**Background**
A rental firm hires out robot cells to workshops that cut moulds, packaging and stage scenery from foam. It needs a floor-standing six-axis industrial robot arm that changes its own tools, with a hot-wire foam cutter as the first tool. Units move to a new site every few weeks and get little care from those who hire them. The fleet and its partners take 1,500 a year.

**Goals**
- Carry 60 kg at a reach of 2.05 m, from the first axis to the wrist centre. The load's centre may lie 200 mm ahead of the flange and 150 mm off its axis.
- Turn at 150°/s or more on the three main axes, 220°/s on the next two and 300°/s at the flange.
- Cut blocks 1,000 mm wide and 850 mm deep, and repeat a cut within 1 mm.
- Work all round its foot, through a full turn.
- End the main axes on mechanical stops that survive a full-speed mistake.
- Let one person free a jammed axis by hand with the drives off.
- Still know its position after two weeks in transit without power.
- Let a mechanic change the shoulder or elbow gearing on site with the cabling left in place.
- Cost at most 45,000 dollars with changer and cutter, without the cabinet.

**Constraints**
- The firm's cabinet supplies 400 V drive power, 24 V and air at 6 bar, all connected at the back of the foot.
- The tool flange follows ISO 9409-1-100-6-M8.
- The foot stands on a plinth of 600 × 800 mm.
- The whole weighs at most 600 kg, for the firm's tail lifts.
- Parked tools hang on a horizontal peg of 45 mm and lean on a rail.
- It works indoors, at 5 to 40 °C, among foam crumbs and dust.

# The design

**What 60 kg at full stretch asks of each axis**

The load weighs 589 N. With a flange 135 mm ahead of the wrist centre, its centre lies 335 mm out and 150 mm aside. Axes 4 and 5 must hold 589 × √(0.335² + 0.15²) = 216 N m, and axis 6 589 × 0.15 = 88 N m. The bevel pair passes 16/20 of that on to the drive of axis 5, which must then hold up to 589 × (0.335 + 0.15 × 16/20) = 268 N m.

I set the shoulder 175 mm ahead of axis 1, the lower arm at 900 mm, and the forearm at 960 mm with a 175 mm rise at the elbow. That reaches 175 + 900 + √(960² + 175²) = 2,051 mm. I estimate lower arm, elbow and forearm at 109, 66 and 52 kg. Stretched level, axis 2 then holds 589 × 2.21 + 9.81 × (109 × 0.4 + 66 × 1.0 + 52 × 1.65), about 3,200 N m. Axis 3 holds about 1,200 N m.

**Enough motor, so no balancer**

A spring or gas balancer would relieve axis 2, but it is one more wearing part on a hired machine. A 25 N m motor through 171 to 1 gives 4,275 N m before losses, and I rate the axis at 3,700. The 14 N m motor of axes 1 and 3 would give only 2,394 N m there, so the shoulder gets a longer motor with the same 130 mm face.

Axis 1 gears 124/30 × 35 = 145 to 1 and is rated at 1,700 N m. Axis 3 gears 141 to 1, rated at 1,600. Bought cycloidal reducers bring their own main bearings, which carry the tilting moment of each joint. At 175°/s the shoulder motor turns at 175/6 × 171 = 4,988 rpm, just inside its 5,000.

**Wrist motors behind the elbow**

Motors in the wrist would need cables that survive ±400° of axis 4. Instead, three identical 80 mm motors of 3.2 N m sit in the elbow. One turns the forearm tube through two spur stages, 122/13 × 102/12 = 80 to 1. The others drive two coaxial shafts inside the tube. In the wrist, spur pairs and hypoid sets, with a bevel pair for axis 6, bring the ratios to 98 and 62. Axes 4 and 5 are rated at 240 N m and axis 6 at 135.

The price is coupling: motor 5 also turns with axis 4, and motor 6 with axes 4 and 5. The controller subtracts it.

The forearm runs in two taper roller bearings whose middles lie 110 mm apart. Load and wrist make about 770 N m at the front one, so the rear one takes 770/0.11 = 7 kN.

**Cables through the foot, beside the other gears**

Reducer 1 is hollow. A tube with a 60 mm bore keeps the harness out of its oil; the widest bundle is 56 mm across and the bush in its mouth leaves 57.6. That puts motor 1 beside the axis. At shoulder and elbow the harness loops past the joint on the far side, held by a guide plate and two brackets. A hollow reducer there would be tidier, but changing it would mean drawing out every cable.

Two self-retracting spiral leads take power, signals and air from the elbow to the changer.

**A full turn that still ends on metal**

A fixed pin about 28 mm wide and a 44 mm lug, meeting at a radius of 179 mm, would take (28 + 44)/179 rad, or 23°, out of the circle. So the pin tips 21° either way before it lies against a cast cheek. Axes 2 and 3 end on polyurethane blocks against cast abutments.

**Iron for stiffness, aluminium for weight**

At 1,500 a year patterns pay for themselves, while welded links would need jigs, stress relief and much the same milling. The large links are therefore sand-cast, with 1.5° of draft on most drawn faces and 3 mm left on machined ones. Base, frame, lower arm, forearm tube and tilt housing are ductile iron, more than twice as stiff as aluminium. Elbow housing, bearing cone and wrist fork are A356, because each kilogram at the elbow costs the shoulder about 10 N m. The elbow and wrist covers are simple enough for a gravity die.

The foot has three M16 bolts on a radius of 260 mm. At the shoulder's 9,300 N m peak, one bolt against the other two feet pulls 9,300/0.39 = 24 kN.

**Gears good enough for a foam cut**

Ground teeth would run with less scatter, but a 1 mm cut and the price aim don't call for them. The spur teeth are hobbed, case-hardened and paired by rolling. Sliding motors 4 to 6 by up to 0.2 mm, and picking axis 4's countershaft by tooth thickness, set the play to about 0.02 mm. The wrist spurs have fixed centres, so one gear of each pair is cut thinner, for 0.08 mm.

The wire lies 1,424 mm from axis 5. There the last mesh of axis 4 shows as 0.02/89 × 1,424 = 0.3 mm, and the wrist spurs of axis 5 as 0.08/27.75/30 × 1,424 = 0.14 mm.

**A bow that stays straight**

A screwed bow of laser-cut 6061 plates, 6 and 12 mm thick, lets the firm replace one bent leg. A welded frame would be scrapped whole. The plates' laser-cut edges are deburred before painting, since raw ones would cut the hands that change a leg. Changer and bow weigh about 27 kg with their centre about 0.5 m from axis 5, so they ask 27 × 9.81 × 0.5 = 132 N m.

An air cylinder of bore 20 with a 10 mm rod, at 2 bar, pulls the wire with 47 N and follows it as it warms. A bare 12 mm leg would bend about 13 mm under that pull at 927 mm. A rib along its first 600 mm leaves a free end that bends 0.7 mm, besides what rib and beam give.

From the changer outward, one round fit centres each doweled joint. The dowel that only sets the angle sits in a slot, so the scatter of its distance can't jam the joint.

**Assembly and service**

Build goes from the floor up: base, frame on reducer 1, reducer 2 and lower arm, then elbow. Cone, forearm tube and shafts are built on the bench and pushed in as one unit, and so is the wrist. Motors 4 to 6, harness, covers, oil and calibration follow. The changer and bow come last.

Every motor has a spring-closed brake. Six buttons on the foot each release one, but only while a seventh is held. A battery-backed board counts the motors' turns.

**Check against the brief**

- Load and reach: a miss on axis 5, whose drive must hold 268 N m of 240; its motor and hypoid set must be stronger. Axis 4, with 216 of 240, isn't shown until the wrist's own weight and the heat in the closed elbow are worked out. The rest is met on the estimated masses. Reach is 2,051 mm; the torques held are 3,200 of 3,700, 1,200 of 1,600 and 88 of 135 N m.
- Speed: met by each axis on its own, with 175, 250 and 360°/s, except for axis 2 at full stretch and axis 5 under its worst load. Lifting the load there at 150°/s takes 3,200 × 2.62 = 8.4 kW, above the motor's 7 kW. It can do so only in short swings, but axis 2 makes no long ones: from level to upright takes 90/150 = 0.6 s and 3.2 kJ, on average 5.3 kW before gear losses. At 220°/s, before gear losses, axis 4 takes up to 216 × 3.84 = 0.83 kW, close to its motor's 1 kW, and axis 5 268 × 3.84 = 1.03 kW, above it. The stronger motor 5 must cover this, and what motors 2 and 4 can give at speed is to be worked out. All three are then to be tested.
- Block size: met. There are 1,192 mm between the wire guides and 946 mm from beam to wire.
- Repeat within 1 mm: not shown. The 0.02 mm of play drawn in the bevel pair adds 0.02/40 × 596 = 0.3 mm at the wire's ends. Hypoid play and bending come on top of the figures above. The sum is to be worked out, then tested.
- Full turn: met, ±180°.
- Stops at full speed: I expect a miss on all three main axes. On axis 2 about 2.5 kJ would meet a 46 cm³ block, or 54 J/cm³. On axis 3 about 0.7 kJ would meet 25 cm³, and the pin of axis 1 has no cushion. The stops serve for slow contact; the controller must brake first. All three axes must get reusable shock absorbers sized for their full-speed energy, rotors included, plus what motor and weight add along the stroke, and axis 1 must keep its full turn. Their force on abutments and floor bolts is to be worked out. Over the rear of the foot the lower arm would meet the lid at about +126°, before its stop at +150°, so the front absorber of axis 2 must bring it to rest sooner.
- Freeing an axis: a miss on axes 2 and 3, to be tested on the others. One person can release any brake while the cabinet gives 24 V, but must then push the arm through its gears, and axes 2 and 3 sink under their load. That can crush someone below, and nobody lifts 3,200/2.2 = 1,450 N by hand. Motors 2 and 3 must take a hand ratchet that turns them against the closed brake, in place of their release buttons. Its seat at the back of each motor, its way past the harness, and the torque and heat that a slipping brake stands are to be worked out. Axes 4 to 6 can swing their load down when released, so a way to hold it meanwhile must be found too.
- Position after transit: to be tested.
- Gear change with the cabling in place: the layout allows it; to be tested.
- Plinth: met, 514 × 700 mm with the sockets, without plugs.
- Mass: met. I budgeted 472 kg; the pieces add up to an estimated 508.
- Flange, supplies and peg: met. The parking eye's opening is 54 mm wide. Where the bow leans on the rail isn't settled: the firm must be asked for the rail's place. Tool changes are to be tested.
- Dust and temperature: to be tested. Gaskets, lip seals and tight bearing fits serve them.
- Price: not costed; it must be, against the 45,000 dollars, before release. Shared motors, hobbed teeth, castings and only two plate thicknesses in the bow serve it.

Known weak spots: with the changer on, axis 5 can touch the forearm from about +99° and −101°, as axis 6 turns a side module of the changer toward it, and over the rear of the foot the lower arm meets the lid at about +126°. The controller therefore ends axis 5 at ±95° while the changer is on, and axis 2 at +120° over the rear of the foot. Thick places in the forearm tube and elbow cover may hold voids, so the first castings should be cut open.

**Open points**

The model that follows doesn't have these changes yet:
- Stops of axes 1 to 3, and ratchet drive of motors 2 and 3 in place of their release buttons: both hold up release.
- Stronger motor and hypoid set for axis 5: so does this.

design.py (build123d, millimetres) builds the pieces and their assembly, and ends with product, the parts list, where each made piece names the folder of its shop programs. Its other words: bodies: what moves as one, the first standing still; joins: how the copies of a body hold; joints: a tree, each at 0 in the pose drawn; flexible: thin and springy; stops: copies that meet at the end of a range; loops: pins that close a linkage; couples: gears, screws, belts and cables; followers: pushed along until they touch; cables: drawn only; order: each copy with the way it comes from, and how far; show: about six seconds of the product at work; stands: false if it is held, hung or bolted down; mounted: what a wall, door or bench holds; pushed: stays until it is moved on; yearly: how many are made in a year; spec: the ratings, loads, sizes and flows of such a product; drives: what moves each axis; tools: tool points with their payload. Part 1 of 5:

FILE: design.py
"""Six-axis industrial arm, 60 kg at 2.05 m, with a tool changer and a hot-wire bow."""
import math
from functools import cache
from typing import NamedTuple

from build123d import *


# ---------------------------------------------------------------- kinds of size

class Bore(NamedTuple):
    """A drilled hole. place: its mouth, z out of the metal. thread: the tapped depth."""
    place: Location
    d: float
    depth: float
    thread: float = 0
    pitch: float = 0
    flat: bool = False
    reamed: bool = False


class Seat(NamedTuple):
    """A round milled face. place: its floor. fit: its wall centres something and has a lead-in."""
    place: Location
    d: float
    height: float
    inner: float = 0
    fit: bool = False


class Pad(NamedTuple):
    """A rectangular milled face. place: the middle of its floor. rim: only so wide a border is metal."""
    place: Location
    length: float
    width: float
    height: float
    rim: float = 0
    corner: float = 10.5


class Slot(NamedTuple):
    """A milled slot whose flanks guide a dowel. place: its mouth, z out of the metal, x along it."""
    place: Location
    length: float
    width: float
    depth: float


class Gear(NamedTuple):
    """Involute teeth of 20 degrees, from z0 to z1 of their piece. thinning: backlash beyond the usual."""
    module: float
    count: int
    z0: float
    z1: float
    shift: float = 0
    thinning: float = 0

    @property
    def tip(self):
        return self.module * (self.count + 2 + 2 * self.shift)


class Motor(NamedTuple):
    square: float
    length: float
    pilot: float
    circle: float
    screw: float
    flange: float
    shaft: float
    reach: float
    stator: float
    rotor: float


class Reducer(NamedTuple):
    """Lengths count from the carrier's face. ring: the bore of the O-ring in that face."""
    carrier: float
    body: float
    rim: float
    rim_from: float
    rim_to: float
    length: float
    bore: float
    ring: float


class Screws(NamedTuple):
    """A set of ISO 4762 screws of class 12.9, with thread locker. seats: under each head, in its link's frame. grip: from there to the thread."""
    body: str
    link: Location
    d: float
    length: float
    grip: float
    seats: list

    def through(self, sink=0):
        sinks = [Bore(s * Pos(0, 0, sink), HEAD[self.d] + 2, sink, flat=True) for s in self.seats if sink]
        return sinks + [Bore(s, CLEARANCE[self.d], self.grip + 1) for s in self.seats]

    def tapped(self, thread=0):
        return [tapped(s * Pos(0, 0, -self.grip), self.d, thread or self.length - self.grip + 2 * PITCH[self.d]) for s in self.seats]


PITCH = {3: 0.5, 4: 0.7, 5: 0.8, 6: 1, 8: 1.25, 10: 1.5, 12: 1.75, 16: 2}  # ISO 261, coarse
HEAD = {3: 5.5, 4: 7, 5: 8.5, 6: 10, 8: 13, 10: 16, 12: 18, 16: 24}  # ISO 4762
HEXAGON = {3: 2.5, 4: 3, 5: 4, 6: 5, 8: 6, 10: 8, 12: 10, 16: 14}
CLEARANCE = {3: 3.4, 4: 4.5, 5: 5.5, 6: 6.6, 8: 9, 10: 11, 12: 13.5, 16: 17.5}  # ISO 273, medium

# Turns that point a piece's z along an axis of its link
UP, DOWN = Location(), Rot(180, 0, 0)
FRONT, BACK = Plane.YZ.location, Plane.YZ.location * DOWN
NEAR, FAR = Rot(90, 0, 0), Rot(-90, 0, 0)


def polar(radius, angle):
    return radius * math.cos(math.radians(angle)), radius * math.sin(math.radians(angle))


def ring_of(place, circle, count, start=0, step=None):
    return [place * Pos(*polar(circle / 2, start + k * (step or 360 / count))) for k in range(count)]


def grid_of(place, xs, ys):
    return [place * Pos(x, y) for x in xs for y in ys]


def tapped(place, d, thread, pitch=0, depth=0):
    pitch = pitch or PITCH[d]
    return Bore(place, d, depth or thread + 3 * pitch, thread, pitch)


def oil_port(place, depth):
    """M10 x 1 for a DIN 906 plug, whose top lies at the place."""
    return tapped(place * Pos(0, 0, 5), 10, 15, 1, depth + 5)


def interference(bearing):
    if bearing == SHAFT_NEEDLE:
        return CUP_FIT
    return BALL_FIT if bearing in (COUNTER_ROLLER, SHAFT_REAR_BALL, SHAFT_FRONT_BALL, PINION_BALL) else ROLLER_FIT


def journal(bearing):
    """The shaft that a bearing is pressed on."""
    return bearing[0] + interference(bearing)


def housed(bearing):
    """The bore that a bearing is pressed into."""
    return bearing[1] - interference(bearing)


def housed_warm(bearing):
    """The same in aluminium: still tight at working temperature. The casting is warmed to take the ring."""
    return bearing[1] - max(interference(bearing), round(BALL_FIT + WARM_GROWTH * bearing[1], 2))


def sync_mark(place):
    """One of a pair of marks that stand in line when their axis is at zero"""
    return Bore(place * Pos(0, 0, 1), MARK_D, MARK_DEPTH + 1)


def dowel_hole(place, d=8):
    return Bore(place, d, DOWEL_LENGTH / 2 + 1, reamed=True)


def dowel_slot(place, centre, d=8):
    """For a dowel that only clocks its joint: it points at the pilot or dowel that centres it, and takes up the scatter of their distance."""
    x, y, _ = (place.inverse() * centre).position
    return Slot(place * Rot(0, 0, math.degrees(math.atan2(y, x))), d + 2 * DOWEL_FLOAT, d + DOWEL_PLAY, DOWEL_LENGTH / 2 + 1)


def within(place, holes):
    """Holes of a link's frame, as the piece that lies at place has them."""
    return [h._replace(place=place.inverse() * h.place) for h in holes]


def apart(a, b):
    return a.module * (a.count + b.count) / 2


def meshed(driver, turned, toward, gear):
    """The turn at which gear meshes with driver, from whose middle it lies at the angle toward."""
    return toward + 180 + ((toward - turned) * driver.count + 180) / gear.count


def corners(x0, x1, y0, y1, r):
    return [(x0 + r, y0 + r, r), (x1 - r, y0 + r, r), (x1 - r, y1 - r, r), (x0 + r, y1 - r, r)]


# ---------------------------------------------------------------- axes

SHOULDER_X, SHOULDER_Z = 175, 495
ARM_LENGTH, ELBOW_RISE, FOREARM_LENGTH, FLANGE_X = 900, 175, 960, 135
POSE = (128, 6, 12, -57.5, 66.5, 140)
LIMITS = ((-180, 180), (-90, 150), (-180, 75), (-400, 400), (-125, 120), (-400, 400))

BASE = Rot(0, 0, -POSE[0])
FRAME = Location()
SHOULDER = Pos(SHOULDER_X, 0, SHOULDER_Z)
ARM = SHOULDER * Rot(0, POSE[1], 0)
ARM_HEAD = Pos(0, 0, ARM_LENGTH)
ELBOW = ARM * ARM_HEAD * Rot(0, POSE[2], 0) * Pos(0, 0, ELBOW_RISE)
ELBOW_HUB = Pos(0, 0, -ELBOW_RISE)
FOREARM = ELBOW * Rot(POSE[3], 0, 0)
WRIST = FOREARM * Pos(FOREARM_LENGTH, 0, 0)
TILT = WRIST * Rot(0, POSE[4], 0)
SPINDLE = TILT * FRONT * Rot(0, 0, POSE[5] - 90)
TOOL = SPINDLE * Pos(0, 0, FLANGE_X)

# ---------------------------------------------------------------- shop sizes

STOCK, DRAFT, LEAD_IN = 3, 1.5, 0.8
PRESS, BACKLASH = 0.04, 0.01  # each gear is so much thinner: 0.02 of play in a mesh
THINNING = 0.06  # more off one gear of a mesh whose play cannot be set
REGISTER_PLAY, SPIGOT_PLAY = 0.02, 0.02  # H7 over and h6 under the size, at reducers, large motors and wrist cover
BALL_FIT, CUP_FIT, ROLLER_FIT = 0.01, 0.02, 0.03  # k5 and K7; N6; n6 and N7
WARM_GROWTH = 0.0005  # of an aluminium bore over its steel ring, from 20 to 70 C
MARK_D, MARK_DEPTH, DOWEL_LENGTH = 4, 1.5, 24
DOWEL_PLAY, DOWEL_FLOAT = 0.02, 1  # in a slip hole or across a slot; each way along a slot

# ---------------------------------------------------------------- bought units

MAIN_MOTOR = Motor(130, 235, 110, 145, 8, 14, 24, 40, 107, 62)  # axes 1 and 3
SHOULDER_MOTOR = MAIN_MOTOR._replace(length=285, stator=120, rotor=82)
WRIST_MOTOR = Motor(80, 135, 70, 90, 6, 8, 19, 13, 66, 38)  # its journal of 25 runs on to the end, and is bored for the pinion
PINION_SHANK, PINION_COLLAR = (14, 28), (20, 2)  # diameter, length
MOTOR_SHIFT = 0.2  # a wrist motor slides so far each way under its screws, to set the play of its pinion
MOTOR_SEAM = 1.5  # where end shield and resolver cover meet the case
MOTOR_SEALS = {MAIN_MOTOR.shaft: (30, 40, 7), WRIST_MOTOR.shaft: (25, 35, 7)}  # DIN 3760, on the journal
REDUCER_1 = Reducer(220, 276, 318, 28, 50, 116, 76, 80)
REDUCER_2 = Reducer(246, 284, 326, 20, 42, 112, 32, 182)
REDUCER_3 = Reducer(166, 186, 226, 15, 33, 83, 32, 104)
RATIO_1, RATIO_2, RATIO_3, RATIO_5, RATIO_6 = 35, 171, 141, 30, 18  # cycloidal reducers and hypoid sets
# Bearings and lip seals: bore, outside, width
FRONT_TAPER, REAR_TAPER = (90, 125, 23), (80, 110, 20)  # 32918, 32916
COVER_TAPER, FLANGE_TAPER, SMALL_TAPER = (40, 68, 19), (30, 55, 17), (25, 47, 15)  # 32008, 32006, 32005
COUNTER_ROLLER, SHAFT_REAR_BALL, SHAFT_FRONT_BALL = (15, 35, 11), (30, 47, 9), (30, 55, 13)  # NJ202, 6906, 6006
PINION_BALL, PINION_NEEDLE, SHAFT_NEEDLE = (20, 47, 20.6), (22, 28, 16), (15, 21, 16)  # 3204, HK2216, HK1516
WHEEL_NEEDLE = (70, 95, 5)  # AXK7095 on its washer
COUNTER_NEEDLE, CUP_DEPTH, COUNTER_FLOAT = (18, 24, 16), 13.3, 0.2  # BK1816: its closed end stops the countershaft, whose journal Gear 4 can pass
ROLLER_TRACK = (19.3, 22, 2.5)  # NJ202: the inner ring's track, its rib, and the rib's width
TUBE_SEAL, FOREARM_SEAL, TILT_SEAL, SHAFT_SEAL, REAR_SEAL = (70, 90, 10), (105, 130, 12), (145, 160, 8), (40, 55, 7), (35, 45, 7)
SMALL_KEY, MIDDLE_KEY, LARGE_KEY = (5, 5, 12, 3), (6, 6, 20, 3.5), (8, 7, 20, 4)  # DIN 6885-1: width, height, length, depth in the shaft
WHEEL_KEY, LOW_KEY = (8, 7, 16, 4), (8, 5, 20, 3.1)  # the low one, DIN 6885-3, is for the hollow shaft
CIRCLIP = (49.5, 1.75, 1.85)  # DIN 472 for a bore of 47: groove diameter, thickness, groove width
END_DISC, END_SCREW, SPACER_RING, SHIM = (32, 6), (8, 20, 17.92), (25.1, 32, 1), 1  # the screw is ISO 10642: size, length, head
CORD, CORD_GROOVE = 2, (2.6, 1.5)  # O-rings on the faces of motors and reducers, squeezed 25%
DAMPER_BOSS = [(0, -31), (11, -31, 5), (14, 0), (0, 0)]
SCREW_BOSS = [(0, -26), (8, -26, 5), (11, 0), (0, 0)]
SLEEVE_D, SLEEVE_BORE, SLEEVE_LENGTH = 46, 41, 12
HOSE_D, COLLET, UNION_STUD = 8, 3, 20
BUNDLE = [((0, 0), 10), *[(polar(13.5, 40 * k), d) for k, d in enumerate((8, 7, 5.5, 7, 5.5, 5.5, 7, 5.5, 7))]]  # the harness in the lower arm: place, diameter
FRAME_BUNDLE = [((-23, 0), 10), ((23, 0), 10), (polar(23, 155), 5.5), (polar(23, 25), 5.5)]  # beside it as far as the frame, for motors 1 and 2
CLIP_D, CLIP_FOOT, CLIP_RING = 42, 4, Pos(32, 0, 27)

# ---------------------------------------------------------------- base
# Turned outlines are (radius, height, round); flat outlines run anticlockwise round circles (x, y, radius), negative if hollow.

BASE_SEAT_Z, BASE_CEILING_Z, BOX_TOP_Z, BOX_REAR_X = 145, 117, 187, -372
FOOT_ANGLES, FOOT_R, FOOT_HEIGHT = (0, 120, 240), 260, 35
SKIRT = [(0, STOCK), (232, STOCK), (226, 125, 18), (202, 125, 4), (196, 85, 8), (128, 85, 8), (122, 153), (0, 153)]
SKIRT_ROOM = [(0, -25), (219, -25), (220, STOCK), (216, 75, 8), (112, 75, 6), (106, BASE_CEILING_Z, 6), (32, BASE_CEILING_Z), (31, 178), (0, 178)]
FOOT = [(190, -98, 12), (280, -142, -86), (256, -42, 14), (FOOT_R + 1, 0, 27), (256, 42, 14), (280, 142, -86), (190, 98, 12)]
FOOT_ROOT = corners(177, 290, -63, 63, 12)
FOOT_SLOPE = [(170, -5), (300, -5), (300, FOOT_HEIGHT), (266, FOOT_HEIGHT), (212, 121), (170, 121)]
FOOT_NICHE = corners(192, 320, -44, 44, 14)
TOE_PADS = [corners(262, 292, y - 12, y + 12, 5) for y in (-32, 32)]
RIB, RIB_ANGLES = [(120, 0, 7), (201, 0, 11)], [a for a in range(20, 360, 20) if a != 180]
RIB_SLOPE = [(0, 70), (218, 70), (218, 120), (124, 146), (0, 146)]
REAR_BOX = [(-380, -150, 10), (-282, -172, -12), (-255, -172, 13), (-207, -161, 24), (-207, 161, 24), (-255, 172, 13), (-282, 172, -12), (-380, 150, 10)]
BOX_SLOPE = [(-395, 110), (-326, 193), (-395, 193)]
BOX_HALF, BOX_PAD, BOX_PAD_Z = 159, corners(-380, -350, -168, 168, 4), (47, 89)
BULKHEAD_X, BULKHEAD = -199, 14
BULKHEAD_AT, BULKHEAD_WINDOW = Pos(BULKHEAD_X, 0, 45) * FRONT, [(-11, 0, 22), (11, 0, 22)]
BOX_ROOM = [(-360, 14, 8), (BULKHEAD_X, 14, 4), (BULKHEAD_X, 173, 8), (-326, 173, 8), (-360, 130, 8)]
BOX_MOUTH, REAR_MOUTH = (-308, -207, -128, 128), (-128, 128, 30, 110)
POST_X, POST_Y, FRONT_POST_X = -138, 148, 160
# The frame's lug tips the stop pin over until it lies against a cheek, just past half a turn either way
STOP_AT, STOP_SWING, STOP_THICK, STOP_PIVOT = Pos(-183.5, 0, 101) * FRONT, 21, 10, (10, 40)
STOP_FOOT, STOP_WAIST, STOP_TIP = (0, 0, 13), (0, 85, 18), (10, 123, 4)
STOP_CHEEKS, STOP_RIB = corners(-192, -165, -88, 88, 8), [(-120, 0, 7), (-169, 12, 4), (-169, -12, 4)]
STOP_NOTCH = [(0, 0, STOP_FOOT[2] + 1), *[(*polar(2 * STOP_WAIST[1], 90 + a), 2 * STOP_WAIST[2] - STOP_FOOT[2] - 1) for a in (-STOP_SWING, STOP_SWING)]]
GUIDE_SLEEVE = (25, 12)  # H8 seats under the two rear feet, for the sleeves that locate the robot
DRAIN_AT, DRAIN_PORT, DRAIN_D = Pos(0, -62), Pos(0, -123, 133) * NEAR, 8  # oil of axis 1, through carrier and hub
TUBE_BORE, TUBE_LENGTH = 60, 186
TUBE_COLLAR, TUBE_SPIGOT = (88, 5), 20
EARTH_AT = Pos(-280, -90, 24) * Rot(0, 0, 180)
LID, SHEET = (-345, -185, -198, 198), 4
RUBBER, GASKET = 2, 1.6  # free and squeezed
REAR_PLATE = (-154, 154, 10, 130)
LID_AT = Pos(0, 0, BOX_TOP_Z + GASKET)
PLATE_AT = Pos(BOX_REAR_X - GASKET - SHEET, 0, 0) * FRONT
POWER_AT, SIGNAL_AT, USER_AT, AIR_AT = Pos(-52, 86), Pos(50, 86), Pos(100, 86), Pos(100, 48)  # on the connector plate
BUTTONS_AT = grid_of(UP, range(-112, 56, 24), [45])  # one for each brake, and the last enables them
POWER_CUTOUT, POWER_FLANGE = (112, 35), 6  # size 24 B housing
BOARD, STANDOFF, BOARDS_X = 1.6, 20, sum(BOX_MOUTH[:2]) / 2
MEASURING_BOARD, BRAKE_BOARD = (96, 130), (96, 70)
MEASURING_AT = LID_AT * Pos(BOARDS_X, 58, -STANDOFF) * DOWN
BRAKE_BOARD_AT = LID_AT * Pos(BOARDS_X, -88, -STANDOFF) * DOWN
BATTERY_AT = LID_AT * Pos(BOARDS_X, -30) * DOWN
# Sockets on the boards
RESOLVER_SOCKETS, LINK_SOCKET, BATTERY_SOCKET = [(-22, y) for y in range(45, -46, -18)], (-39, -40), (28, 56)
BUTTON_SOCKETS, BRAKE_SOCKET, SUPPLY_SOCKET = [(32, y) for y in range(24, -25, -8)], (-20, 0), (-38, 0)


def board_holes(size):
    return [(x * (size[0] / 2 - 6), y * (size[1] / 2 - 6)) for x in (-1, 1) for y in (-1, 1)]


STANDOFFS_AT = [at * Pos(*p) for at, size in ((MEASURING_AT, MEASURING_BOARD), (BRAKE_BOARD_AT, BRAKE_BOARD)) for p in board_holes(size)]

# ---------------------------------------------------------------- frame

CENTRE_GEAR, PINION_1 = Gear(2, 124, 117, 135), Gear(2, 30, 45, 65, thinning=THINNING)
MOTOR_1_X, MOTOR_1_Z, MOTOR_2_Y = -apart(CENTRE_GEAR, PINION_1), 335, 58
DRUM_Z, ROOF_Z, WEB_NEAR, WEB_FAR, CARRIER_2_Y = 173, 285, 72, 55, -107
DRUM = [(0, DRUM_Z - STOCK), (168, DRUM_Z - STOCK), (166, 303, 36), (0, 310)]
DRUM_ROOM = [(0, 145), (157, 145), (157, 192), (135, 192), (135, 208), (140, 213), (140, 228), (155, 236, 6), (155, 292, 26), (60, 292), (54, ROOF_Z), (39, ROOF_Z), (39, 330), (0, 330)]
WEB = [(-50, 290, 12), (180, 262, 30), (SHOULDER_X + 85, 335, 28), (SHOULDER_X, SHOULDER_Z, 178), (-15, 470, 40)]
WEB_ROOM = [(0, -100), (138, -100), (139, -52), (144, -47), (144, -33), (164, -26, 6), (164, 21, 8), (52, 21), (51, 86), (0, 86)]
HARNESS_ROOM = [(-22, 336, 22), (66, 334, 20), (-18, 415, 22)]
WEB_SUMP = [(184, 266, 15), (260, 335, 15), (250, 344, 15), (112, 345, 12), (112, 318, 12), (129, 266, -38)]
WEB_CORNER_ROOM = [(-14, 472, 25), (30, 463, 16), (62, 590, 14)]
WEB_FOOT = [(300, [(-22, -64, 78), (38, -62, 78), (120, 0, 18), (-86, 0, 18)]), (345, [(-19, -62, 49), (46, -61, 49), (99, 0, 17), (-54, 0, 17)]),
            (405, [(-32, -48, 20), (60, -48, 20), (70, 0, 16), (-38, 0, 16)])]  # it flares into the drum
WEB_POCKET, WEB_POCKET_ANGLES = [(116, -26, 22), (116, 26, 22)], (-50, 0, 50, 122, 232)
MOTOR_SHELF = [(-204, 264, 18), (-104, 264, 18), (-98, MOTOR_1_Z - 8, 12), (-210, MOTOR_1_Z - 8, 12)]
PIN_LUG = [(-262, 238, 7), (-246, 238, 7), (-212, 264, 7), (-212, 318, 7), (-262, 269, 7)]
STOP_LUG = corners(140, 210, 204, 260, 7)
DISH_AT = Rot(0, 0, 10) * Pos(0, -164, 248) * NEAR
PIN_AT = Pos(-256, 0, 233) * DOWN
# At each end of axis 2 the arm's lug squeezes a block against a cast abutment; the screw only keeps the block in its place
DAMPER_2_R, ARM_LUG, BLOCK, BLOCK_SCREW_X, ABUTMENT = 200, 44, (36, 44, 29), 9, 40  # the block: along the blow, across, high
DAMPERS_2_AT = [SHOULDER * Rot(0, limit, 0) * Pos(0, 2 - WEB_NEAR, DAMPER_2_R) * NEAR * Rot(0, 0, turn) * Pos((ARM_LUG + BLOCK[0]) / 2 + 2, 0) for limit, turn in zip(LIMITS[1], (180, 0))]
REDUCER_1_AT, REDUCER_2_AT = Pos(0, 0, BASE_SEAT_Z), Pos(0, CARRIER_2_Y, 0) * FAR
MOTOR_1_AT = Pos(MOTOR_1_X, 0, MOTOR_1_Z) * DOWN * Rot(0, 0, -90)
MOTOR_2_AT = SHOULDER * Pos(0, MOTOR_2_Y, 0) * NEAR * Rot(0, 0, -90)
WEB_PORTS = [(SHOULDER_X, SHOULDER_Z + 122), (WEB_SUMP[0][0], WEB_SUMP[0][1] - 9)]  # axis 2: filler and level; drain, on the sump's floor
FRAME_PORTS = grid_of(Pos(0, 0, 303), (-55, 55), [105]) + [Pos(x, WEB_FAR - 1, z) * FAR for x, z in WEB_PORTS]
GUIDE = [(35, 465, 12), (85, 465, 12), (85, 606, 22), (7, 606, 22), (-5, 530, 12)]
GUIDE_WINDOW = [(2, 545, 4), (33, 599, 8), (10, 598, 10)]
GUIDE_SHEET = 6
GUIDE_AT = Pos(0, MOTOR_2_Y + GUIDE_SHEET, 0) * NEAR
CLIP_AT = Pos(58, MOTOR_2_Y + GUIDE_SHEET, 585) * FAR

# ---------------------------------------------------------------- lower arm

ARM_OUTLINE = [(0, 0, 143), (0, ARM_LENGTH, 103)]
ARM_PARTING, ARM_FOOT_Y, CARRIER_3_Y = -176, -105, -165
ARM_CREST_Y, ARM_CREST_Z, ARM_SWEEP, ARM_CROWN = -244, 550, 4300, 1100  # the outer face: highest point, radii along and across
ARM_FLANK = [(ARM_PARTING, -150), (ARM_FOOT_Y, -150), (ARM_FOOT_Y, 310, 150), (CARRIER_3_Y, 490, 150), (CARRIER_3_Y, 1010), (ARM_PARTING, 1010)]
ARM_ROOM = [(22, 127, -194, -132), (140, 123, -210, -128), (170, 122, -212, -115), (300, 117, -223, -115), (490, 109, -230, -174),
            (680, 101, -229, -174), (800, 95, -224, -174), (862, 90, -219, -186)]  # z, half width, y, y
FOOT_POCKET, HEAD_POCKET = (86, 130, 14, -133), (47, 90, 24, -185)  # radii, straight ends, floor
ARM_WINDOWS = [Pos(90, ARM_FOOT_Y - 1, 254) * FAR, Pos(0, CARRIER_3_Y - 1, 520) * FAR]
CORE_HOLES = [Pos(0, CARRIER_2_Y - 8, 0) * FAR, Pos(0, CARRIER_3_Y, 775) * FAR]  # prints that carry the core's ends, let gas and sand out, and are capped
# Two brackets take the harness across to the far side: over motor 1, and beyond the sweep of the elbow
BRACKETS_AT, BRACKET_LENGTHS = [Pos(88, ARM_FOOT_Y + 1, 325) * FAR, Pos(-27, -149, 462) * FAR], (196, 330)
BRACKET_FOOT, BRACKET_WIDTH, BRACKET_SHEET, BRACKET_CLIPS = 64, 40, 6, ((184,), (130, 318))
ARM_CLIPS_AT = [at * Pos(0, 0, z) * FRONT * Rot(0, 0, turn) for at, places, turn in zip(BRACKETS_AT, BRACKET_CLIPS, (0, 180)) for z in places]
# At each end of axis 3 the elbow's horn squeezes a block against the cast rib that lies between the two
DAMPER_3_Y, BLOCK_3 = CARRIER_3_Y - 2, (36, 32, 22)
DAMPERS_3_AT = [ARM_HEAD * Rot(0, a, 0) * Pos(0, DAMPER_3_Y, -150) * FAR * Rot(0, 0, turn) for a, turn in ((-24, 180), (27, -27))]
DAMPER_RIB = [(-47, -146, 6), (0, -161, 10), (47, -158, 6), (36, -132, 6), (0, -125, -29), (-36, -121, 6), (-47, -121, 6)]
DAMPER_WALL = corners(-110, 110, -174, -108, 12)
PANEL_Z, PAD_Z, HOLES_Z, DISH_Z, OVAL_Z = 300, 112, 432, 738, 824
FLANK_PAD = corners(118, 132, 285, 366, 4)
ARM_LUG_AT, ARM_LUG_HEIGHT = Pos(0, ARM_FOOT_Y, DAMPER_2_R) * FAR, 29
ARM_PORTS = [Pos(0, -196, -70) * NEAR, Pos(0, -226, ARM_LENGTH + 16) * NEAR]

# ---------------------------------------------------------------- elbow

ELBOW_SECTION = [(-50, -14, 90), (0, -7, 100), (105, -47, 57), (108, 97, 57), (0, 57, 100), (-62, 90, 65), (-185, 58, -60)]
ELBOW_REAR_X, ELBOW_FRONT_X, WALL_REAR_X, WALL_FRONT_X, ELBOW_WALL = -102, 150, 102, 122, 9
WALL_DRILL = 15.5  # the wrist motors' screw holes stop short of the oil
HUB_R, HUB_Y, MOTOR_3_Y = 120, CARRIER_3_Y + REDUCER_3.rim_to, 20
HUB = [(0, HUB_Y - STOCK), (HUB_R - 3, HUB_Y - STOCK), (HUB_R, 0), (HUB_R - 2, 14, 10), (0, 14)]
HUB_ROOM = [(0, -160), (89, -160), (90, -120), (95, -115), (95, 0, 8), (52, 0), (51, 48), (0, 48)]
HUB_HUMP = [(0, -140), (114, -140), (114, -98), (103, -90), (103, 9, 8), (0, 9)]
ELBOW_SWELL = 4
GUSSETS = [[(60, -226, 44), (131, -212, 18), (139, -100, 10), (80, -100, 10)], [(-80, -202, 34), (-70, -124, 12), (-128, -124, 12)]]
GUSSET_TOE = [(128, -214, 16), (164, -216, 10)]
HUB_SUMP = [(64, -228, 29), (126, -208, 12), (127, -126, 11), (80, -126, 10)]
STOP_HORN = [(99, -60, 11), (137, -120, 11), (137, -34, 11), (100, -33, 11)]
STOP_HORN_POCKET = [(105, -60, 6), (135, -108, 6), (135, -41, 6), (105, -40, 6)]
ELBOW_BOLTS = [(-128, -12), (-100, 127), (15, 144), (152, 105), (151, 25), (147, -62), (80, -92), (-78, -86)]
ELBOW_DOWELS = [(150, -20), (-114, 85)]
USER_DUCTS, USER_X = [(112, 124), (48, 132)], 216
USER_OUTLET = Rot(0, 0, -55) * Pos(20, 0, 15) * FRONT
COVER_DEPTH, COVER_SLANT, COVER_WALL, COVER_EDGE = 71, 10, 6, 34
CONE_END_X, REAR_TAPER_X, FRONT_TAPER_X = 345, 196, 305
CONE = [(0, ELBOW_FRONT_X - STOCK), (116, ELBOW_FRONT_X - STOCK), (114, 192, 60), (81, CONE_END_X + STOCK), (0, CONE_END_X + STOCK)]
CONE_ROOM = [(0, 120), (96, 120), (97, ELBOW_FRONT_X - STOCK), (95, 190, 4), (47, 190), (47, 222), (84, 232, 8), (72, 290, 8), (54, 298), (53, 375), (0, 375)]
CONE_POCKETS = [[(-72, 50, 22), (22, 82, 22), (-56, 100, 22)], [(70, -42, 22), (108, -36, 18), (108, 4, 18), (70, 4, 18)]]
KEEL_X = 279
KEEL = [(ELBOW_FRONT_X - STOCK, 23, -202), (188, 21, -190), (191, 20.5, -168), (212, 19.5, -164), (246, 18, -130), (KEEL_X + STOCK, 16, -127)]  # x, half width, underside
HANGER, HANGER_SHEET = (40, 92, 38), 3  # across, down, back
HANGER_AT = Pos(KEEL_X, 0, -104)
CONE_PORTS = [Rot(a, 0, 0) * Pos(238, 101, 0) * FAR for a in (90, 158)]
CONE_CLAMP = Rot(-26, 0, 0) * Pos(315, 88, 0) * Rot(0, 0, -12) * FAR
ELBOW_WINDOW = Pos(-72, 162, 65) * FAR
ELBOW_PORTS = [ELBOW_HUB * Pos(0, -40, 1.5 - HUB_R) * DOWN, ELBOW_HUB * Pos(-79, 13, 30) * FAR]  # axis 3: drain; filler and level
REDUCER_3_AT = Pos(0, CARRIER_3_Y, 0) * FAR
MOTOR_3_AT = ELBOW_HUB * Pos(0, MOTOR_3_Y, 0) * NEAR * Rot(0, 0, 90)

# Gears of axes 4 to 6 in the elbow
GEAR_4, COUNTER_PINION = Gear(1.75, 102, 0, 28, -0.45), Gear(1.75, 12, 45, 79, 0.45)
COUNTER_WHEEL, PINION_4 = Gear(1, 122, 0, 14, -0.4), Gear(1, 13, 25, 40, 0.4)  # a pinion's z counts from its motor's face
GEAR_5, PINION_5 = Gear(1.5, 72, 0, 12), Gear(1.5, 22, 40, 54)
GEAR_6, PINION_6 = Gear(1, 66, 0, 14), Gear(1, 24, 24, 39.5)
GEAR_4_X, GEAR_5_X, GEAR_6_X, COUNTER_X, COUNTER_WHEEL_X = 158, 143, 127, WALL_FRONT_X - COUNTER_ROLLER[2], 127
COUNTER_CUP_X = COUNTER_X + COUNTER_PINION.z1 + 1
COUNTER_ANGLE, MOTOR_ANGLES, CROSS_PIN = 35, (160, 190, -30), (4, 24, 7)  # the pin: diameter, length, place
COUNTER_AT = FRONT * Pos(*polar(apart(GEAR_4, COUNTER_PINION), COUNTER_ANGLE))
WRIST_MOTORS_AT = [at * Pos(*polar(apart(wheel, pinion), angle), WALL_REAR_X) for at, wheel, pinion, angle in
                   zip((COUNTER_AT, FRONT, FRONT), (COUNTER_WHEEL, GEAR_5, GEAR_6), (PINION_4, PINION_5, PINION_6), MOTOR_ANGLES)]

# ---------------------------------------------------------------- forearm and wrist

TUBE_REAR_X, TUBE_FRONT_X, TUBE_FLOOR_X, TUBE_BEARING_X = 192, 790, 755, 723
REAR_SEAL_X, SEAL_SLEEVE_X, SEAL_SLEEVE_LENGTH = 210, TUBE_BEARING_X + SHAFT_FRONT_BALL[2], 10
TUBE_ENDS = [(0, 188), (102, 190), (102, 792), (0, 794), (-102, 792), (-102, 190)]  # drafted from the parting
TUBE = [(0, 187), (43, 187), (43, 290), (48, 300), (48, 319, 4), (55.5, 325), (55.5, 338, 6), (78, 345), (78, 352), (72, 376, 10), (54, 393, 10), (54, 700, 30), (101, 749, 10), (101, 795), (0, 795)]
TUBE_ROOM = [(0, 150), (19, 150), (19, 228), (29, 240), (31, 300), (38, 340), (54, 362, 8), (45, 395), (45, 700, 10), (55, 716, 4), (54, 745, 4),
             (37, 745, 4), (36, 715, 3), (21, 716), (21, 800), (0, 800)]
SPUR = Gear(1.5, 37, 0, 15)  # all four in the wrist
DRIVEN_SPUR = SPUR._replace(thinning=THINNING)
PINION_Y = 50
PINION_Z = math.sqrt(apart(SPUR, SPUR) ** 2 - PINION_Y ** 2)
PINIONS_AT = [FRONT * Pos(y, PINION_Z) for y in (-PINION_Y, PINION_Y)]
SPUR_5_X, SPUR_6_X, FORK_FLOOR_X, NEEDLE_X = -191, -174, -150, -110
PINION_BALL_X = FORK_FLOOR_X + 6
FORK_REAR_X = TUBE_FRONT_X - FOREARM_LENGTH
SHAFT_5_LENGTH = FOREARM_LENGTH + SPUR_5_X + SPUR.z1 - GEAR_5_X
SHAFT_6_LENGTH = FOREARM_LENGTH + SPUR_6_X + SPUR.z1 - GEAR_6_X
SHAFT_5_KEYS, SHAFT_6_KEYS, SPUR_KEY_Z = (32, SHAFT_5_LENGTH - 27.5), (7.5, SHAFT_6_LENGTH - 7.5), 14
SPUR_ROOM = 33  # the cored wall stays more than the casting's stock clear of the teeth
GEAR_CHAMBER = [(0, -28, 46), (PINION_Y, PINION_Z, SPUR_ROOM), (0, 26, 32), (-PINION_Y, PINION_Z, SPUR_ROOM)]
WRIST_BOLTS, WRIST_DOWELS = [(-24, 72), (24, 72), (-62, -46), (62, -46)], [(-76, -18), (0, 74)]
FORK_R, COVER_Y, COVER_BORE, EAR_Y, SLOT_HALF = 98, -84, 162, 104, 28.5
FLANGE_SCOOP = [(98, 30), (117, 66), (133, 80), (190, 81)]  # room for flange and changer at each end of axis 5: distance, radius
FORK_EAR = [(0, COVER_Y - STOCK), (94, COVER_Y - STOCK), (96, 0), (95, 40), (72, 85, 8), (35, 93, 3), (34, EAR_Y + STOCK), (0, EAR_Y + STOCK)]
FORK_ROOM = [(0, -112), (76, -112), (77, 34), (75, 41), (66, 46), (65, 73, 3), (17.5, 73), (17, 132), (0, 132)]
FORK_SUMP = [(-34, -48, 18), (34, -48, 18), (26, -31, 12), (-26, -31, 12)]
FORK_SLOT = [(-35, 0), (-112, 108), (-60, 125), (125, 125), (125, -125), (-60, -125), (-98, -112)]
WRIST_COVER, WRIST_COVER_HEIGHT = [(0, 0, 94), (-82, 26, 34)], 21
FORK_PORT = Rot(218, 0, 0) * Pos(-130, FORK_R - 2, 0) * FAR
FORK_CLAMP = Rot(32, 0, 0) * Pos(-135, FORK_R, 0) * FAR
LEAD_WAYS = [Pos(0, y, 14) * FRONT for y in (5, -5)]  # through a lead clamp: cable, hose
WRIST_CORD, WRIST_GROOVE = 3, (4, 2.3, 4.5)  # width, depth, and how far its middle lies outside the gear chamber
BEVEL_GEAR, BEVEL_PINION, BEVEL_MODULE, BEVEL_FACE = 20, 16, 4, 18  # at 135 N m, 300 MPa in the roots and 1,110 on the flanks
BEVEL_HUB = (40, 14, 38)  # diameter, from, to
SPLINE = Gear(0.8, 34, 0.5 - BEVEL_HUB[2], -BEVEL_HUB[1])  # the bevel gear's seat on the flange's shaft
SPINDLE_SLEEVE = (29.1, 37)  # bore, outside
WHEEL_Y, WHEEL_BACK_Y, DRUM_HALF, TAPER_X = 61, 76, 38, 45
BELT_D, BELT_HALF, SEAL_FACE_X, CAP_FACE_X, TILT_MOUTH = 156, 26, 71.5, 73.5, 88  # the drum's belt gives seal and cap a whole bore
BEVEL_ROOM, BEVEL_ROOM_X = [(0, -43), (41, -43), (55, -21, 10), (55, 15, 10), (41, 33), (0, 33)], 39.5  # cored between the bearings of axis 6
FLANGE_D, FLANGE_PILOT, FLANGE_CIRCLE = 125, 63, 100  # ISO 9409-1-100-6-M8
HUB_TAPER_Y, EAR_TAPER_Y = 47.5, 80
WHEEL_HUB = (HUB_TAPER_Y + SMALL_TAPER[2], EAR_TAPER_Y - SPACER_RING[2])  # of hypoid wheel 6: from, to

# ---------------------------------------------------------------- changer and bow

CHANGER_D, CHANGER_CIRCLE, MODULE_ANGLES = 156, 140, (155, 209, -40)
MASTER_Z, COUPLING_Z, PARKING_Z, BEAM_Z, CORNER_Z = 20, 62, 104, 230, 328
PLATE, SIDE_PLATE, BEAM_HALF, LEG_X = 12, 6, 46, 620
SPACER_D, SPACER_BORE, SPACER_LENGTH = 120, 80, BEAM_Z - PARKING_Z - PLATE
PARKING_PLATE, EYE_Y = [(0, 0, 82), (60, 168, 12), (-60, 168, 12)], 132
EYE = [(-64, 0, 0), (64, 0, 0), (54, 104, 10), (10, 108, 6), (-2, 124, 5), (-16, 112, -5), (-54, 96, 10)]
EYE_HOLE = [(0, 42, 27), (0, 60, 27)]
BEAM_SIDE = [(LEG_X - 25, 0, 24), (LEG_X + 72, 95, 6), (LEG_X + 72, 113, 4), (LEG_X - 54, 113, 4), (LEG_X - 68, 86, 10), (330, 86, 60), (250, 102, 60)]  # one half
BEAM_SLOT, BEAM_TOP_HALF, WEB_XS, WEB_HEIGHT = (300, 480, 28, 60), 270, (-245, 0, 245), 84
LEG_Z, LEG_LENGTH, LEG_ROOT, LEG_TIP = CORNER_Z + PLATE, 965, 104, 78
LEG = [(BEAM_HALF - 4, 0), (LEG_ROOT / 2, 10), (LEG_TIP / 2, LEG_LENGTH, 14)]  # one half
LEG_RIB, RIB_SLOTS = (600, 60, 30), ((55, 150), (185, 280), (315, 380))  # length, height at root and tip
GUIDE_D, GUIDE_Z, WIRE_D = 44, 927, 0.8
CYLINDER_Z, CYLINDER_LENGTH, ROD_END_Z, ANCHOR_Z = 625, 110, 780, 866
CLAMP_LENGTH, SIGHT_Z = 34, 850
# A leg's own frame: x across it, y along it from the root, z out of the bow
LEGS_AT = [Rot(0, 0, a) * Pos(LEG_X - PLATE / 2, 0, LEG_Z) * FRONT for a in (0, 180)]
RIB_AT = Pos(PLATE / 2, 0, PLATE) * Rot(0, -90, 0)
WIRE_OUT = PLATE / 2 + (GUIDE_D + WIRE_D) / 2
ANCHOR_AT = Pos(0, ANCHOR_Z, PLATE) * NEAR
SIDES_AT = [Rot(0, 0, a) * Pos(0, -BEAM_HALF, BEAM_Z) * NEAR for a in (0, 180)]
WEBS_AT = [Pos(x - PLATE / 2, 0, BEAM_Z + PLATE) * FRONT for x in WEB_XS]
CORNERS_AT = [Rot(0, 0, a) * Pos(LEG_X, 0, CORNER_Z) for a in (0, 180)]
EYE_AT = Pos(0, EYE_Y + PLATE / 2, PARKING_Z + PLATE) * NEAR
# Dowels locate each face from the flange to the legs; a pair lies unevenly, except at the legs, so that it fits one way only, and goes into a hole and a slot
MASTER_DOWEL = Pos(-FLANGE_CIRCLE / 2, 0, MASTER_Z)  # pressed into the changer, whose hole is 8 H7 to ISO 9409-1
PARKING_DOWELS = ring_of(Pos(0, 0, PARKING_Z), CHANGER_CIRCLE, 2, 22.5, 135)
SPACER_TOP_DOWELS, SPACER_FOOT_DOWELS = (ring_of(Pos(0, 0, z), (SPACER_D + SPACER_BORE) / 2, 2, 0, 165) for z in (PARKING_Z + PLATE, BEAM_Z))
LEG_DOWELS = [p for at in CORNERS_AT for p in grid_of(at * Pos(0, 0, PLATE), [0], (-20, 20))]
VALVE_AT = Pos(0, BEAM_HALF + SIDE_PLATE, BEAM_Z) * FAR
VALVE_PORTS = grid_of(VALVE_AT, (52, 68, -52), [-19])  # air in, air out, the pressure switch's lead

# ---------------------------------------------------------------- screws


def motor_seats(at, motor):
    return ring_of(at * Pos(0, 0, -motor.flange) * DOWN, motor.circle, 4, 45)


def both_ends(seats):
    return [Rot(0, 0, a) * s for a in (0, 180) for s in seats]


CARRIER_1_SCREWS = Screws("base", BASE, 12, 45, 26, ring_of(Pos(0, 0, BASE_CEILING_Z + 2) * DOWN, 170, 12, 15))
LID_SCREWS = Screws("base", BASE, 6, 16, SHEET + GASKET, grid_of(LID_AT * Pos(0, 0, SHEET), (-319, -197), (-140, 0, 140)))
PLATE_SCREWS = Screws("base", BASE, 6, 16, SHEET + GASKET, [p * DOWN for p in grid_of(PLATE_AT, (-140, 10, 140), (20, 120))])
POWER_SCREWS = Screws("base", BASE, 4, 10, POWER_FLANGE, grid_of(PLATE_AT * POWER_AT * Pos(0, 0, -POWER_FLANGE) * DOWN, (-65, 65), (-16, 16)))  # size 24 B housing
BOARD_SCREWS = Screws("base", BASE, 3, 6, BOARD, [p * Pos(0, 0, BOARD) for p in STANDOFFS_AT])
BATTERY_SCREWS = Screws("base", BASE, 3, 6, 2, grid_of(BATTERY_AT * Pos(0, 0, 2), (-42, 42), [0]))
EARTH_SCREWS = Screws("base", BASE, 6, 10, 1, [EARTH_AT * Pos(0, 0, 1)])  # on bare iron
CASE_1_SCREWS = Screws("frame", FRAME, 10, 40, 22, ring_of(Pos(0, 0, DRUM_Z) * DOWN, 298, 16, 36, 19.2))
CASE_2_SCREWS = Screws("frame", FRAME, 10, 40, 22, ring_of(SHOULDER * REDUCER_2_AT * Pos(0, 0, REDUCER_2.rim_from) * DOWN, 306, 16))
MOTOR_1_SCREWS = Screws("frame", FRAME, 8, 30, 14, motor_seats(MOTOR_1_AT, MAIN_MOTOR))
MOTOR_2_SCREWS = Screws("frame", FRAME, 8, 30, 14, motor_seats(MOTOR_2_AT, MAIN_MOTOR))
DAMPER_2_SCREWS = Screws("frame", FRAME, 6, 20, 10, [p * Pos(BLOCK_SCREW_X, 0, 10) for p in DAMPERS_2_AT])
GUIDE_SCREWS = Screws("frame", FRAME, 6, 16, GUIDE_SHEET, [GUIDE_AT * Pos(*p) * DOWN for p in ((45, 475), (52, 540))])
CLIP_SCREWS = Screws("frame", FRAME, 6, 10, CLIP_FOOT, [CLIP_AT * Pos(0, 0, CLIP_FOOT)])
CARRIER_2_SCREWS = Screws("lower arm", ARM, 16, 50, 25, ring_of(Pos(0, FOOT_POCKET[3] + 1, 0) * NEAR, 216, 11, 185, 17))
CARRIER_3_SCREWS = Screws("lower arm", ARM, 12, 40, 19, [s for a in (-6, 114) for s in ring_of(ARM_HEAD * Pos(0, HEAD_POCKET[3] + 1, 0) * NEAR, 136, 5, a, 18)])
DAMPER_3_SCREWS = Screws("lower arm", ARM, 6, 20, 10, [p * Pos(BLOCK_SCREW_X, 0, 10) for p in DAMPERS_3_AT])
BRACKET_SCREWS = Screws("lower arm", ARM, 8, 16, BRACKET_SHEET, [s for at in BRACKETS_AT for s in grid_of(at * Pos(0, 0, BRACKET_SHEET), (-53, -27), [0])])
ARM_CLIP_SCREWS = Screws("lower arm", ARM, 6, 10, CLIP_FOOT, [at * Pos(0, 0, CLIP_FOOT) for at in ARM_CLIPS_AT])
CASE_3_SCREWS = Screws("elbow", ELBOW, 8, 35, 18, ring_of(ELBOW_HUB * REDUCER_3_AT * Pos(0, 0, REDUCER_3.rim_from) * DOWN, 210, 16))
MOTOR_3_SCREWS = Screws("elbow", ELBOW, 8, 30, 14, motor_seats(MOTOR_3_AT, MAIN_MOTOR))
WRIST_MOTOR_SCREWS = Screws("elbow", ELBOW, 6, 20, 8, [s for at in WRIST_MOTORS_AT for s in motor_seats(at, WRIST_MOTOR)])
CONE_SCREWS = Screws("elbow", ELBOW, 10, 40, 20, [FRONT * Pos(*p, ELBOW_FRONT_X + 20) for p in ELBOW_BOLTS])
COVER_SCREWS = Screws("elbow", ELBOW, 6, 20, 8 + GASKET, [FRONT * Pos(*p, ELBOW_REAR_X - GASKET - 8) * DOWN for p in ELBOW_BOLTS])
HANGER_SCREWS = Screws("elbow", ELBOW, 5, 12, HANGER_SHEET, grid_of(HANGER_AT * FRONT * Pos(0, -10, HANGER_SHEET), (-9, 9), [0]))
GEAR_4_SCREWS = Screws("forearm", FOREARM, 8, 35, 20, ring_of(Pos(TUBE_REAR_X - 20, 0, 0) * BACK, 64, 8))
WRIST_SCREWS = Screws("forearm", FOREARM, 10, 50, 35, [FRONT * Pos(*p, TUBE_FRONT_X - 35) * DOWN for p in WRIST_BOLTS])
WRIST_COVER_SCREWS = Screws("forearm", WRIST, 5, 20, 10, ring_of(Pos(0, COVER_Y - 10, 0) * NEAR, 174, 8, 27))
WHEEL_5_SCREWS = Screws("tilt", TILT, 6, 25, 15, ring_of(Pos(0, -WHEEL_BACK_Y, 0) * NEAR, 102, 10, 18))
SHAFT_6_SCREWS = Screws("shaft 6", FOREARM, 6, 16, 2, [Pos(GEAR_6_X - 2, 0, 0) * BACK, Pos(GEAR_6_X + SHAFT_6_LENGTH + 2, 0, 0) * FRONT])

PINION_1_SCREWS = Screws("rotor 1", FRAME, 8, 20, 3, [MOTOR_1_AT * Pos(0, 0, MAIN_MOTOR.reach + 3)])
INPUT_2_SCREWS = Screws("rotor 2", FRAME, 8, 30, 14, [MOTOR_2_AT * Pos(0, 0, MAIN_MOTOR.reach + 14)])
INPUT_3_SCREWS = Screws("rotor 3", ELBOW, 8, 30, 14, [MOTOR_3_AT * Pos(0, 0, MAIN_MOTOR.reach + 14)])
FLANGE_SCREWS = Screws("tool", TOOL, 8, 25, 11, ring_of(Pos(0, 0, 11), FLANGE_CIRCLE, 6, 30))
MASTER_SCREWS = Screws("tool", TOOL, 6, 45, 33, ring_of(Pos(0, 0, MASTER_Z + 33), CHANGER_CIRCLE - 8, 8, 22.5))
PARKING_SCREWS = Screws("tool", TOOL, 6, 25, PLATE, ring_of(Pos(0, 0, PARKING_Z + PLATE), CHANGER_CIRCLE, 8))
SPACER_TOP_SCREWS = Screws("tool", TOOL, 8, 30, PLATE, ring_of(Pos(0, 0, PARKING_Z) * DOWN, 100, 4, 45))
SPACER_FOOT_SCREWS = Screws("tool", TOOL, 8, 30, PLATE, ring_of(Pos(0, 0, BEAM_Z + PLATE), 100, 4, 45))
EYE_SCREWS = Screws("tool", TOOL, 6, 25, PLATE, grid_of(Pos(0, EYE_Y, PARKING_Z) * DOWN, (-45, 45), [0]))
SIDE_FACE = SIDES_AT[0] * Pos(0, 0, SIDE_PLATE)
TOP_SCREWS = Screws("tool", TOOL, 5, 16, SIDE_PLATE, both_ends(grid_of(SIDE_FACE, (-210, -110, 110, 210), [PLATE / 2])))
WEB_SCREWS = Screws("tool", TOOL, 5, 16, SIDE_PLATE, both_ends(grid_of(SIDE_FACE, WEB_XS, (34, 80))))
CORNER_SCREWS = Screws("tool", TOOL, 5, 16, SIDE_PLATE, both_ends(grid_of(SIDE_FACE, [s * (LEG_X + x) for s in (-1, 1) for x in (-40, 18, 52)], [CORNER_Z - BEAM_Z + PLATE / 2])))
LEG_SCREWS = Screws("tool", TOOL, 6, 25, PLATE, [at * Pos(*p) * DOWN for at in CORNERS_AT for p in ((0, -34), (0, 34), (50, 0))])
RIB_SCREWS = Screws("tool", TOOL, 5, 16, 6, [p * DOWN for at in LEGS_AT for p in grid_of(at * Pos(0, 0, 6), [0], (35, 168, 298, 430, 570))])
CYLINDER_SCREWS = Screws("tool", TOOL, 5, 16, 6, [p * DOWN for p in grid_of(LEGS_AT[0] * Pos(0, CYLINDER_Z, 6), (-14, 14), (12, CYLINDER_LENGTH - 12))])
ANCHOR_SCREWS = Screws("tool", TOOL, 5, 16, 6, [p * DOWN for p in grid_of(LEGS_AT[1] * Pos(0, ANCHOR_Z - PLATE / 2, 6), (-12, 12), [0])])
VALVE_SCREWS = Screws("tool", TOOL, 5, 16, 10, grid_of(VALVE_AT * Pos(0, -19, 10), (-84, 84), [0]))
SCREWS = [s for s in list(globals().values()) if isinstance(s, Screws)]


def end_thread(place):
    """In a shaft that ends just short of its end disc, which lies at place."""
    return tapped(place * Pos(0, 0, -0.5), END_SCREW[0], 16)


def motor_ring(motor):
    """An O-ring's bore, and the floor of its groove."""
    return motor.pilot + 2, Pos(0, 0, -CORD_GROOVE[1])


def case_ring(reducer):
    return reducer.body + 2, Pos(0, 0, reducer.rim_to - CORD_GROOVE[1])


def carrier_ring(reducer):
    return reducer.ring, Pos(0, 0, CORD_GROOVE[1]) * DOWN


DRAIN_RING = (12, DRAIN_AT * carrier_ring(REDUCER_1)[1])


def groove(bore, floor):
    return Seat(floor, bore + 2 * CORD_GROOVE[0], CORD_GROOVE[1], bore)


# ---------------------------------------------------------------- features

def belt(circles, inset=0):
    """The outline that a belt takes round circles (x, y, radius), anticlockwise; a negative radius presses it in."""
    rings, runs = [(Vector(x, y), r - inset) for x, y, r in circles], []
    for (a, ra), (b, rb) in zip(rings, rings[1:] + rings[:1]):
        out = (b - a).normalized().rotate(Axis.Z, -math.degrees(math.acos((ra - rb) / (b - a).length)))
        runs.append((a + out * ra, b + out * rb))
    with BuildSketch() as shape:
        with BuildLine():
            for (start, end), (following, _) in zip(runs, runs[1:] + runs[:1]):
                Line(start, end)
                if (following - end).length > 1e-6:
                    TangentArc(end, following, tangent=end - start)
        make_face()
    return shape.sketch


def outline(points):
    """A polygon; a third number rounds that corner."""
    with BuildSketch() as shape:
        with BuildLine():
            Polyline(*[p[:2] for p in points], close=True)
        make_face()
        for x, y, r in (p for p in points if len(p) > 2):
            fillet(shape.vertices().sort_by_distance((x, y, 0))[0], r)
    return shape.sketch


def spun(points):
    """The solid that an outline (radius, z, round) sweeps about z."""
    with BuildPart() as solid:
        revolve(Plane.XZ * outline(points), Axis.Z)
    return solid.part


def chamfered(profile):
    """A lathe profile (diameter, z, chamfer) as plain (radius, z) points."""
    points, out = [Vector(p[0] / 2, p[1]) for p in profile], []
    for k, (p, row) in enumerate(zip(points, profile)):
        out += [p + (points[(k + way) % len(points)] - p).normalized() * row[2] for way in (-1, 1)] if len(row) > 2 else [p]
    return [(p.X, p.Y) for p in out]


def turned(profile):
    return spun(chamfered(profile))


def rod(d, z0, z1, bore=0):
    return turned([(bore, z0), (d, z0), (d, z1), (bore, z1)])


def prism(shape, z0, z1):
    with BuildPart() as solid:
        extrude(Pos(0, 0, z0) * shape, z1 - z0, dir=(0, 0, 1))
    return solid.part


def block(circles, z0, z1, edge=0, draft=DRAFT, inset=0):
    """A belt outline at z0 that narrows by its draft toward z1, where its edge is rounded."""
    way = 1 if z1 > z0 else -1
    with BuildPart() as solid:
        extrude(belt([(x, way * y, r) for x, y, r in circles[::way]], inset), abs(z1 - z0), taper=draft)
        if edge:
            fillet(solid.faces().sort_by(Axis.Z)[-1].edges(), edge)
    return Pos(0, 0, z0) * (UP if way > 0 else DOWN) * solid.part


def parted(circles, near, far, edge=0):
    """An outline in x and z, drafted both ways from the parting at y = 0."""
    return [NEAR * block(circles, 0, depth, edge) for depth in (near, -far)]


def tap_drill(hole):
    return round(hole.d - hole.pitch + 0.01, 1)


@cache
def drill_shape(d, depth, thread, core, flat):
    steps = [(d, -thread), (core, -thread)] if thread else []
    return turned([(0, 0), (d, 0), *steps, (core, -depth), (0, -depth - (0 if flat else 0.3 * core))])


def drill(holes):
    add([h.place * drill_shape(h.d, h.depth, h.thread, tap_drill(h) if h.thread else h.d, h.flat) for h in holes], mode=Mode.SUBTRACT)


def mill(cuts):
    for cut in cuts:
        if isinstance(cut, Pad):
            shape = prism(belt(corners(-cut.length / 2, cut.length / 2, -cut.width / 2, cut.width / 2, cut.corner)), 0, cut.height)
        elif isinstance(cut, Slot):
            shape = prism(belt([(s * (cut.length - cut.width) / 2, 0, cut.width / 2) for s in (-1, 1)]), -cut.depth, 0)
        else:
            mouth = [(cut.d, cut.height - LEAD_IN), (cut.d + 2 * LEAD_IN, cut.height)] if cut.fit else [(cut.d, cut.height)]
            shape = turned([(cut.inner, 0), (cut.d, 0), *mouth, (cut.inner, cut.height)])
        add(cut.place * shape, mode=Mode.SUBTRACT)


FLANK_STEPS = (0, 0.12, 0.35, 0.65, 1)  # a pinion's flank is two arcs through these shares of its height


def flank(module, count, shift=0, backlash=BACKLASH):
    """Radius and half the tooth's angle, from root to tip."""
    pitch, pressure = module * count / 2, math.radians(20)
    base, root, tip = pitch * math.cos(pressure), pitch + module * (shift - 1.25), pitch + module * (shift + 1)
    unrolled = lambda r: math.tan(a := math.acos(min(base / r, 1))) - a
    half = (module * (math.pi / 2 + 2 * shift * math.tan(pressure)) - backlash) / (2 * pitch) + unrolled(pitch)
    start = max(base, root)
    return [(r, math.degrees(half - unrolled(r))) for r in [root] * (root < base) + [start + f * (tip - start) for f in (FLANK_STEPS if count < 25 else (0, 0.5, 1))]]


def toothed(points, count):
    """A wheel's outline, with a tooth on +x."""
    edges = []
    for k in range(count):
        rising, falling, following = ([(*polar(r, 360 * n / count + way * a), 0) for r, a in points] for n, way in ((k, -1), (k, 1), (k + 1, -1)))
        for side in (rising, falling):
            edges += [Edge.make_three_point_arc(*side[n - 3:n]) for n in range(len(side), 2, -2)] + [Edge.make_line(*side[:2])] * (len(side) % 2 == 0)
        edges += [Edge.make_line(rising[-1], falling[-1]), Edge.make_line(falling[0], following[0])]
    return Face(Wire(edges))


def hob(gear):
    with BuildPart() as gaps:
        add(rod(gear.tip + 2, gear.z0, gear.z1))
        add(prism(toothed(flank(gear.module, gear.count, gear.shift, BACKLASH + gear.thinning), gear.count), gear.z0, gear.z1), mode=Mode.SUBTRACT)
    add(gaps.part, mode=Mode.SUBTRACT)


def key_place(key, shaft, z):
    """Where a key lies on the +x side of a shaft."""
    return Pos(shaft / 2 - key[3], 0, z) * Rot(0, 90, 0)


def square_key(key):
    width, height, length, _ = key
    return prism(belt(corners(-length / 2, length / 2, -width / 2, width / 2, 0)), 0, height)


def key_shape(key):
    width, height, length, _ = key
    return prism(belt([(s * (length - width) / 2, 0, width / 2) for s in (-1, 1)]), 0, height)


def keyway_top(key, bore):
    return bore / 2 + key[1] - key[3] + 0.3


def broach(key, bore, z0, z1):
    add(prism(belt(corners(0, keyway_top(key, bore), -key[0] / 2, key[0] / 2, 0)), z0, z1), mode=Mode.SUBTRACT)


def dish(place):
    """A round boss with a hollow face and a slanted lug, for strapping on a dress pack."""
    add(place * spun([(0, -8), (47, -8), (40, 5, 2), (34, 5, 2), (28, 3.5), (0, 3.5)]))
    add(place * Rot(0, 0, -38) * block(corners(-17, 17, -9, 9, 4), 2, 13, 2, 12))


# ---------------------------------------------------------------- castings: skin, room (the core), machined faces, holes

@cache
def base_skin():
    with BuildPart() as rib:
        add(block(RIB, 80, 150))
        add(spun(RIB_SLOPE), mode=Mode.INTERSECT)
    with BuildPart() as foot:
        add([block(FOOT, STOCK, 124, draft=3), block(FOOT, STOCK, -STOCK, draft=3)])
        add(NEAR * prism(outline(FOOT_SLOPE), -120, 120), mode=Mode.INTERSECT)
    with BuildPart() as cheeks:
        add(block(STOP_CHEEKS, 80, BOX_TOP_Z - 3))
        add(STOP_AT * prism(belt(STOP_NOTCH), -20, 30), mode=Mode.SUBTRACT)
    with BuildPart() as skin:
        revolve(Plane.XZ * outline(SKIRT), Axis.Z)
        add([cheeks.part, block(STOP_RIB, 80, 124)])
        add([Rot(0, 0, a) * rib.part for a in RIB_ANGLES])
        with PolarLocations(0, len(FOOT_ANGLES)):
            add(foot.part)
            add(block(FOOT_NICHE, 130, FOOT_HEIGHT, 5, 2, -2), mode=Mode.SUBTRACT)
        add(block(REAR_BOX, STOCK, BOX_TOP_Z + STOCK, draft=1.1))
        add([block(BOX_PAD, *BOX_PAD_Z, 3), *[block(pad, STOCK, z, edge, 3) for pad in TOE_PADS for z, edge in ((30, 3), (-STOCK, 0))]])
        add([Pos(POST_X, y) * spun([(0, 30), (19, 30), (16, 188, 4), (0, 188)]) for y in (-POST_Y, POST_Y)])
        add([Pos(-180, y) * spun([(0, STOCK), (16, STOCK), (13, 112, 8), (0, 112)]) for y in (-POST_Y, POST_Y)])
        add(Pos(FRONT_POST_X, 0) * spun([(0, 80), (17, 80), (14, 122, 4), (0, 122)]))
        add(NEAR * prism(outline(BOX_SLOPE), -200, 200), mode=Mode.SUBTRACT)
    return skin.part
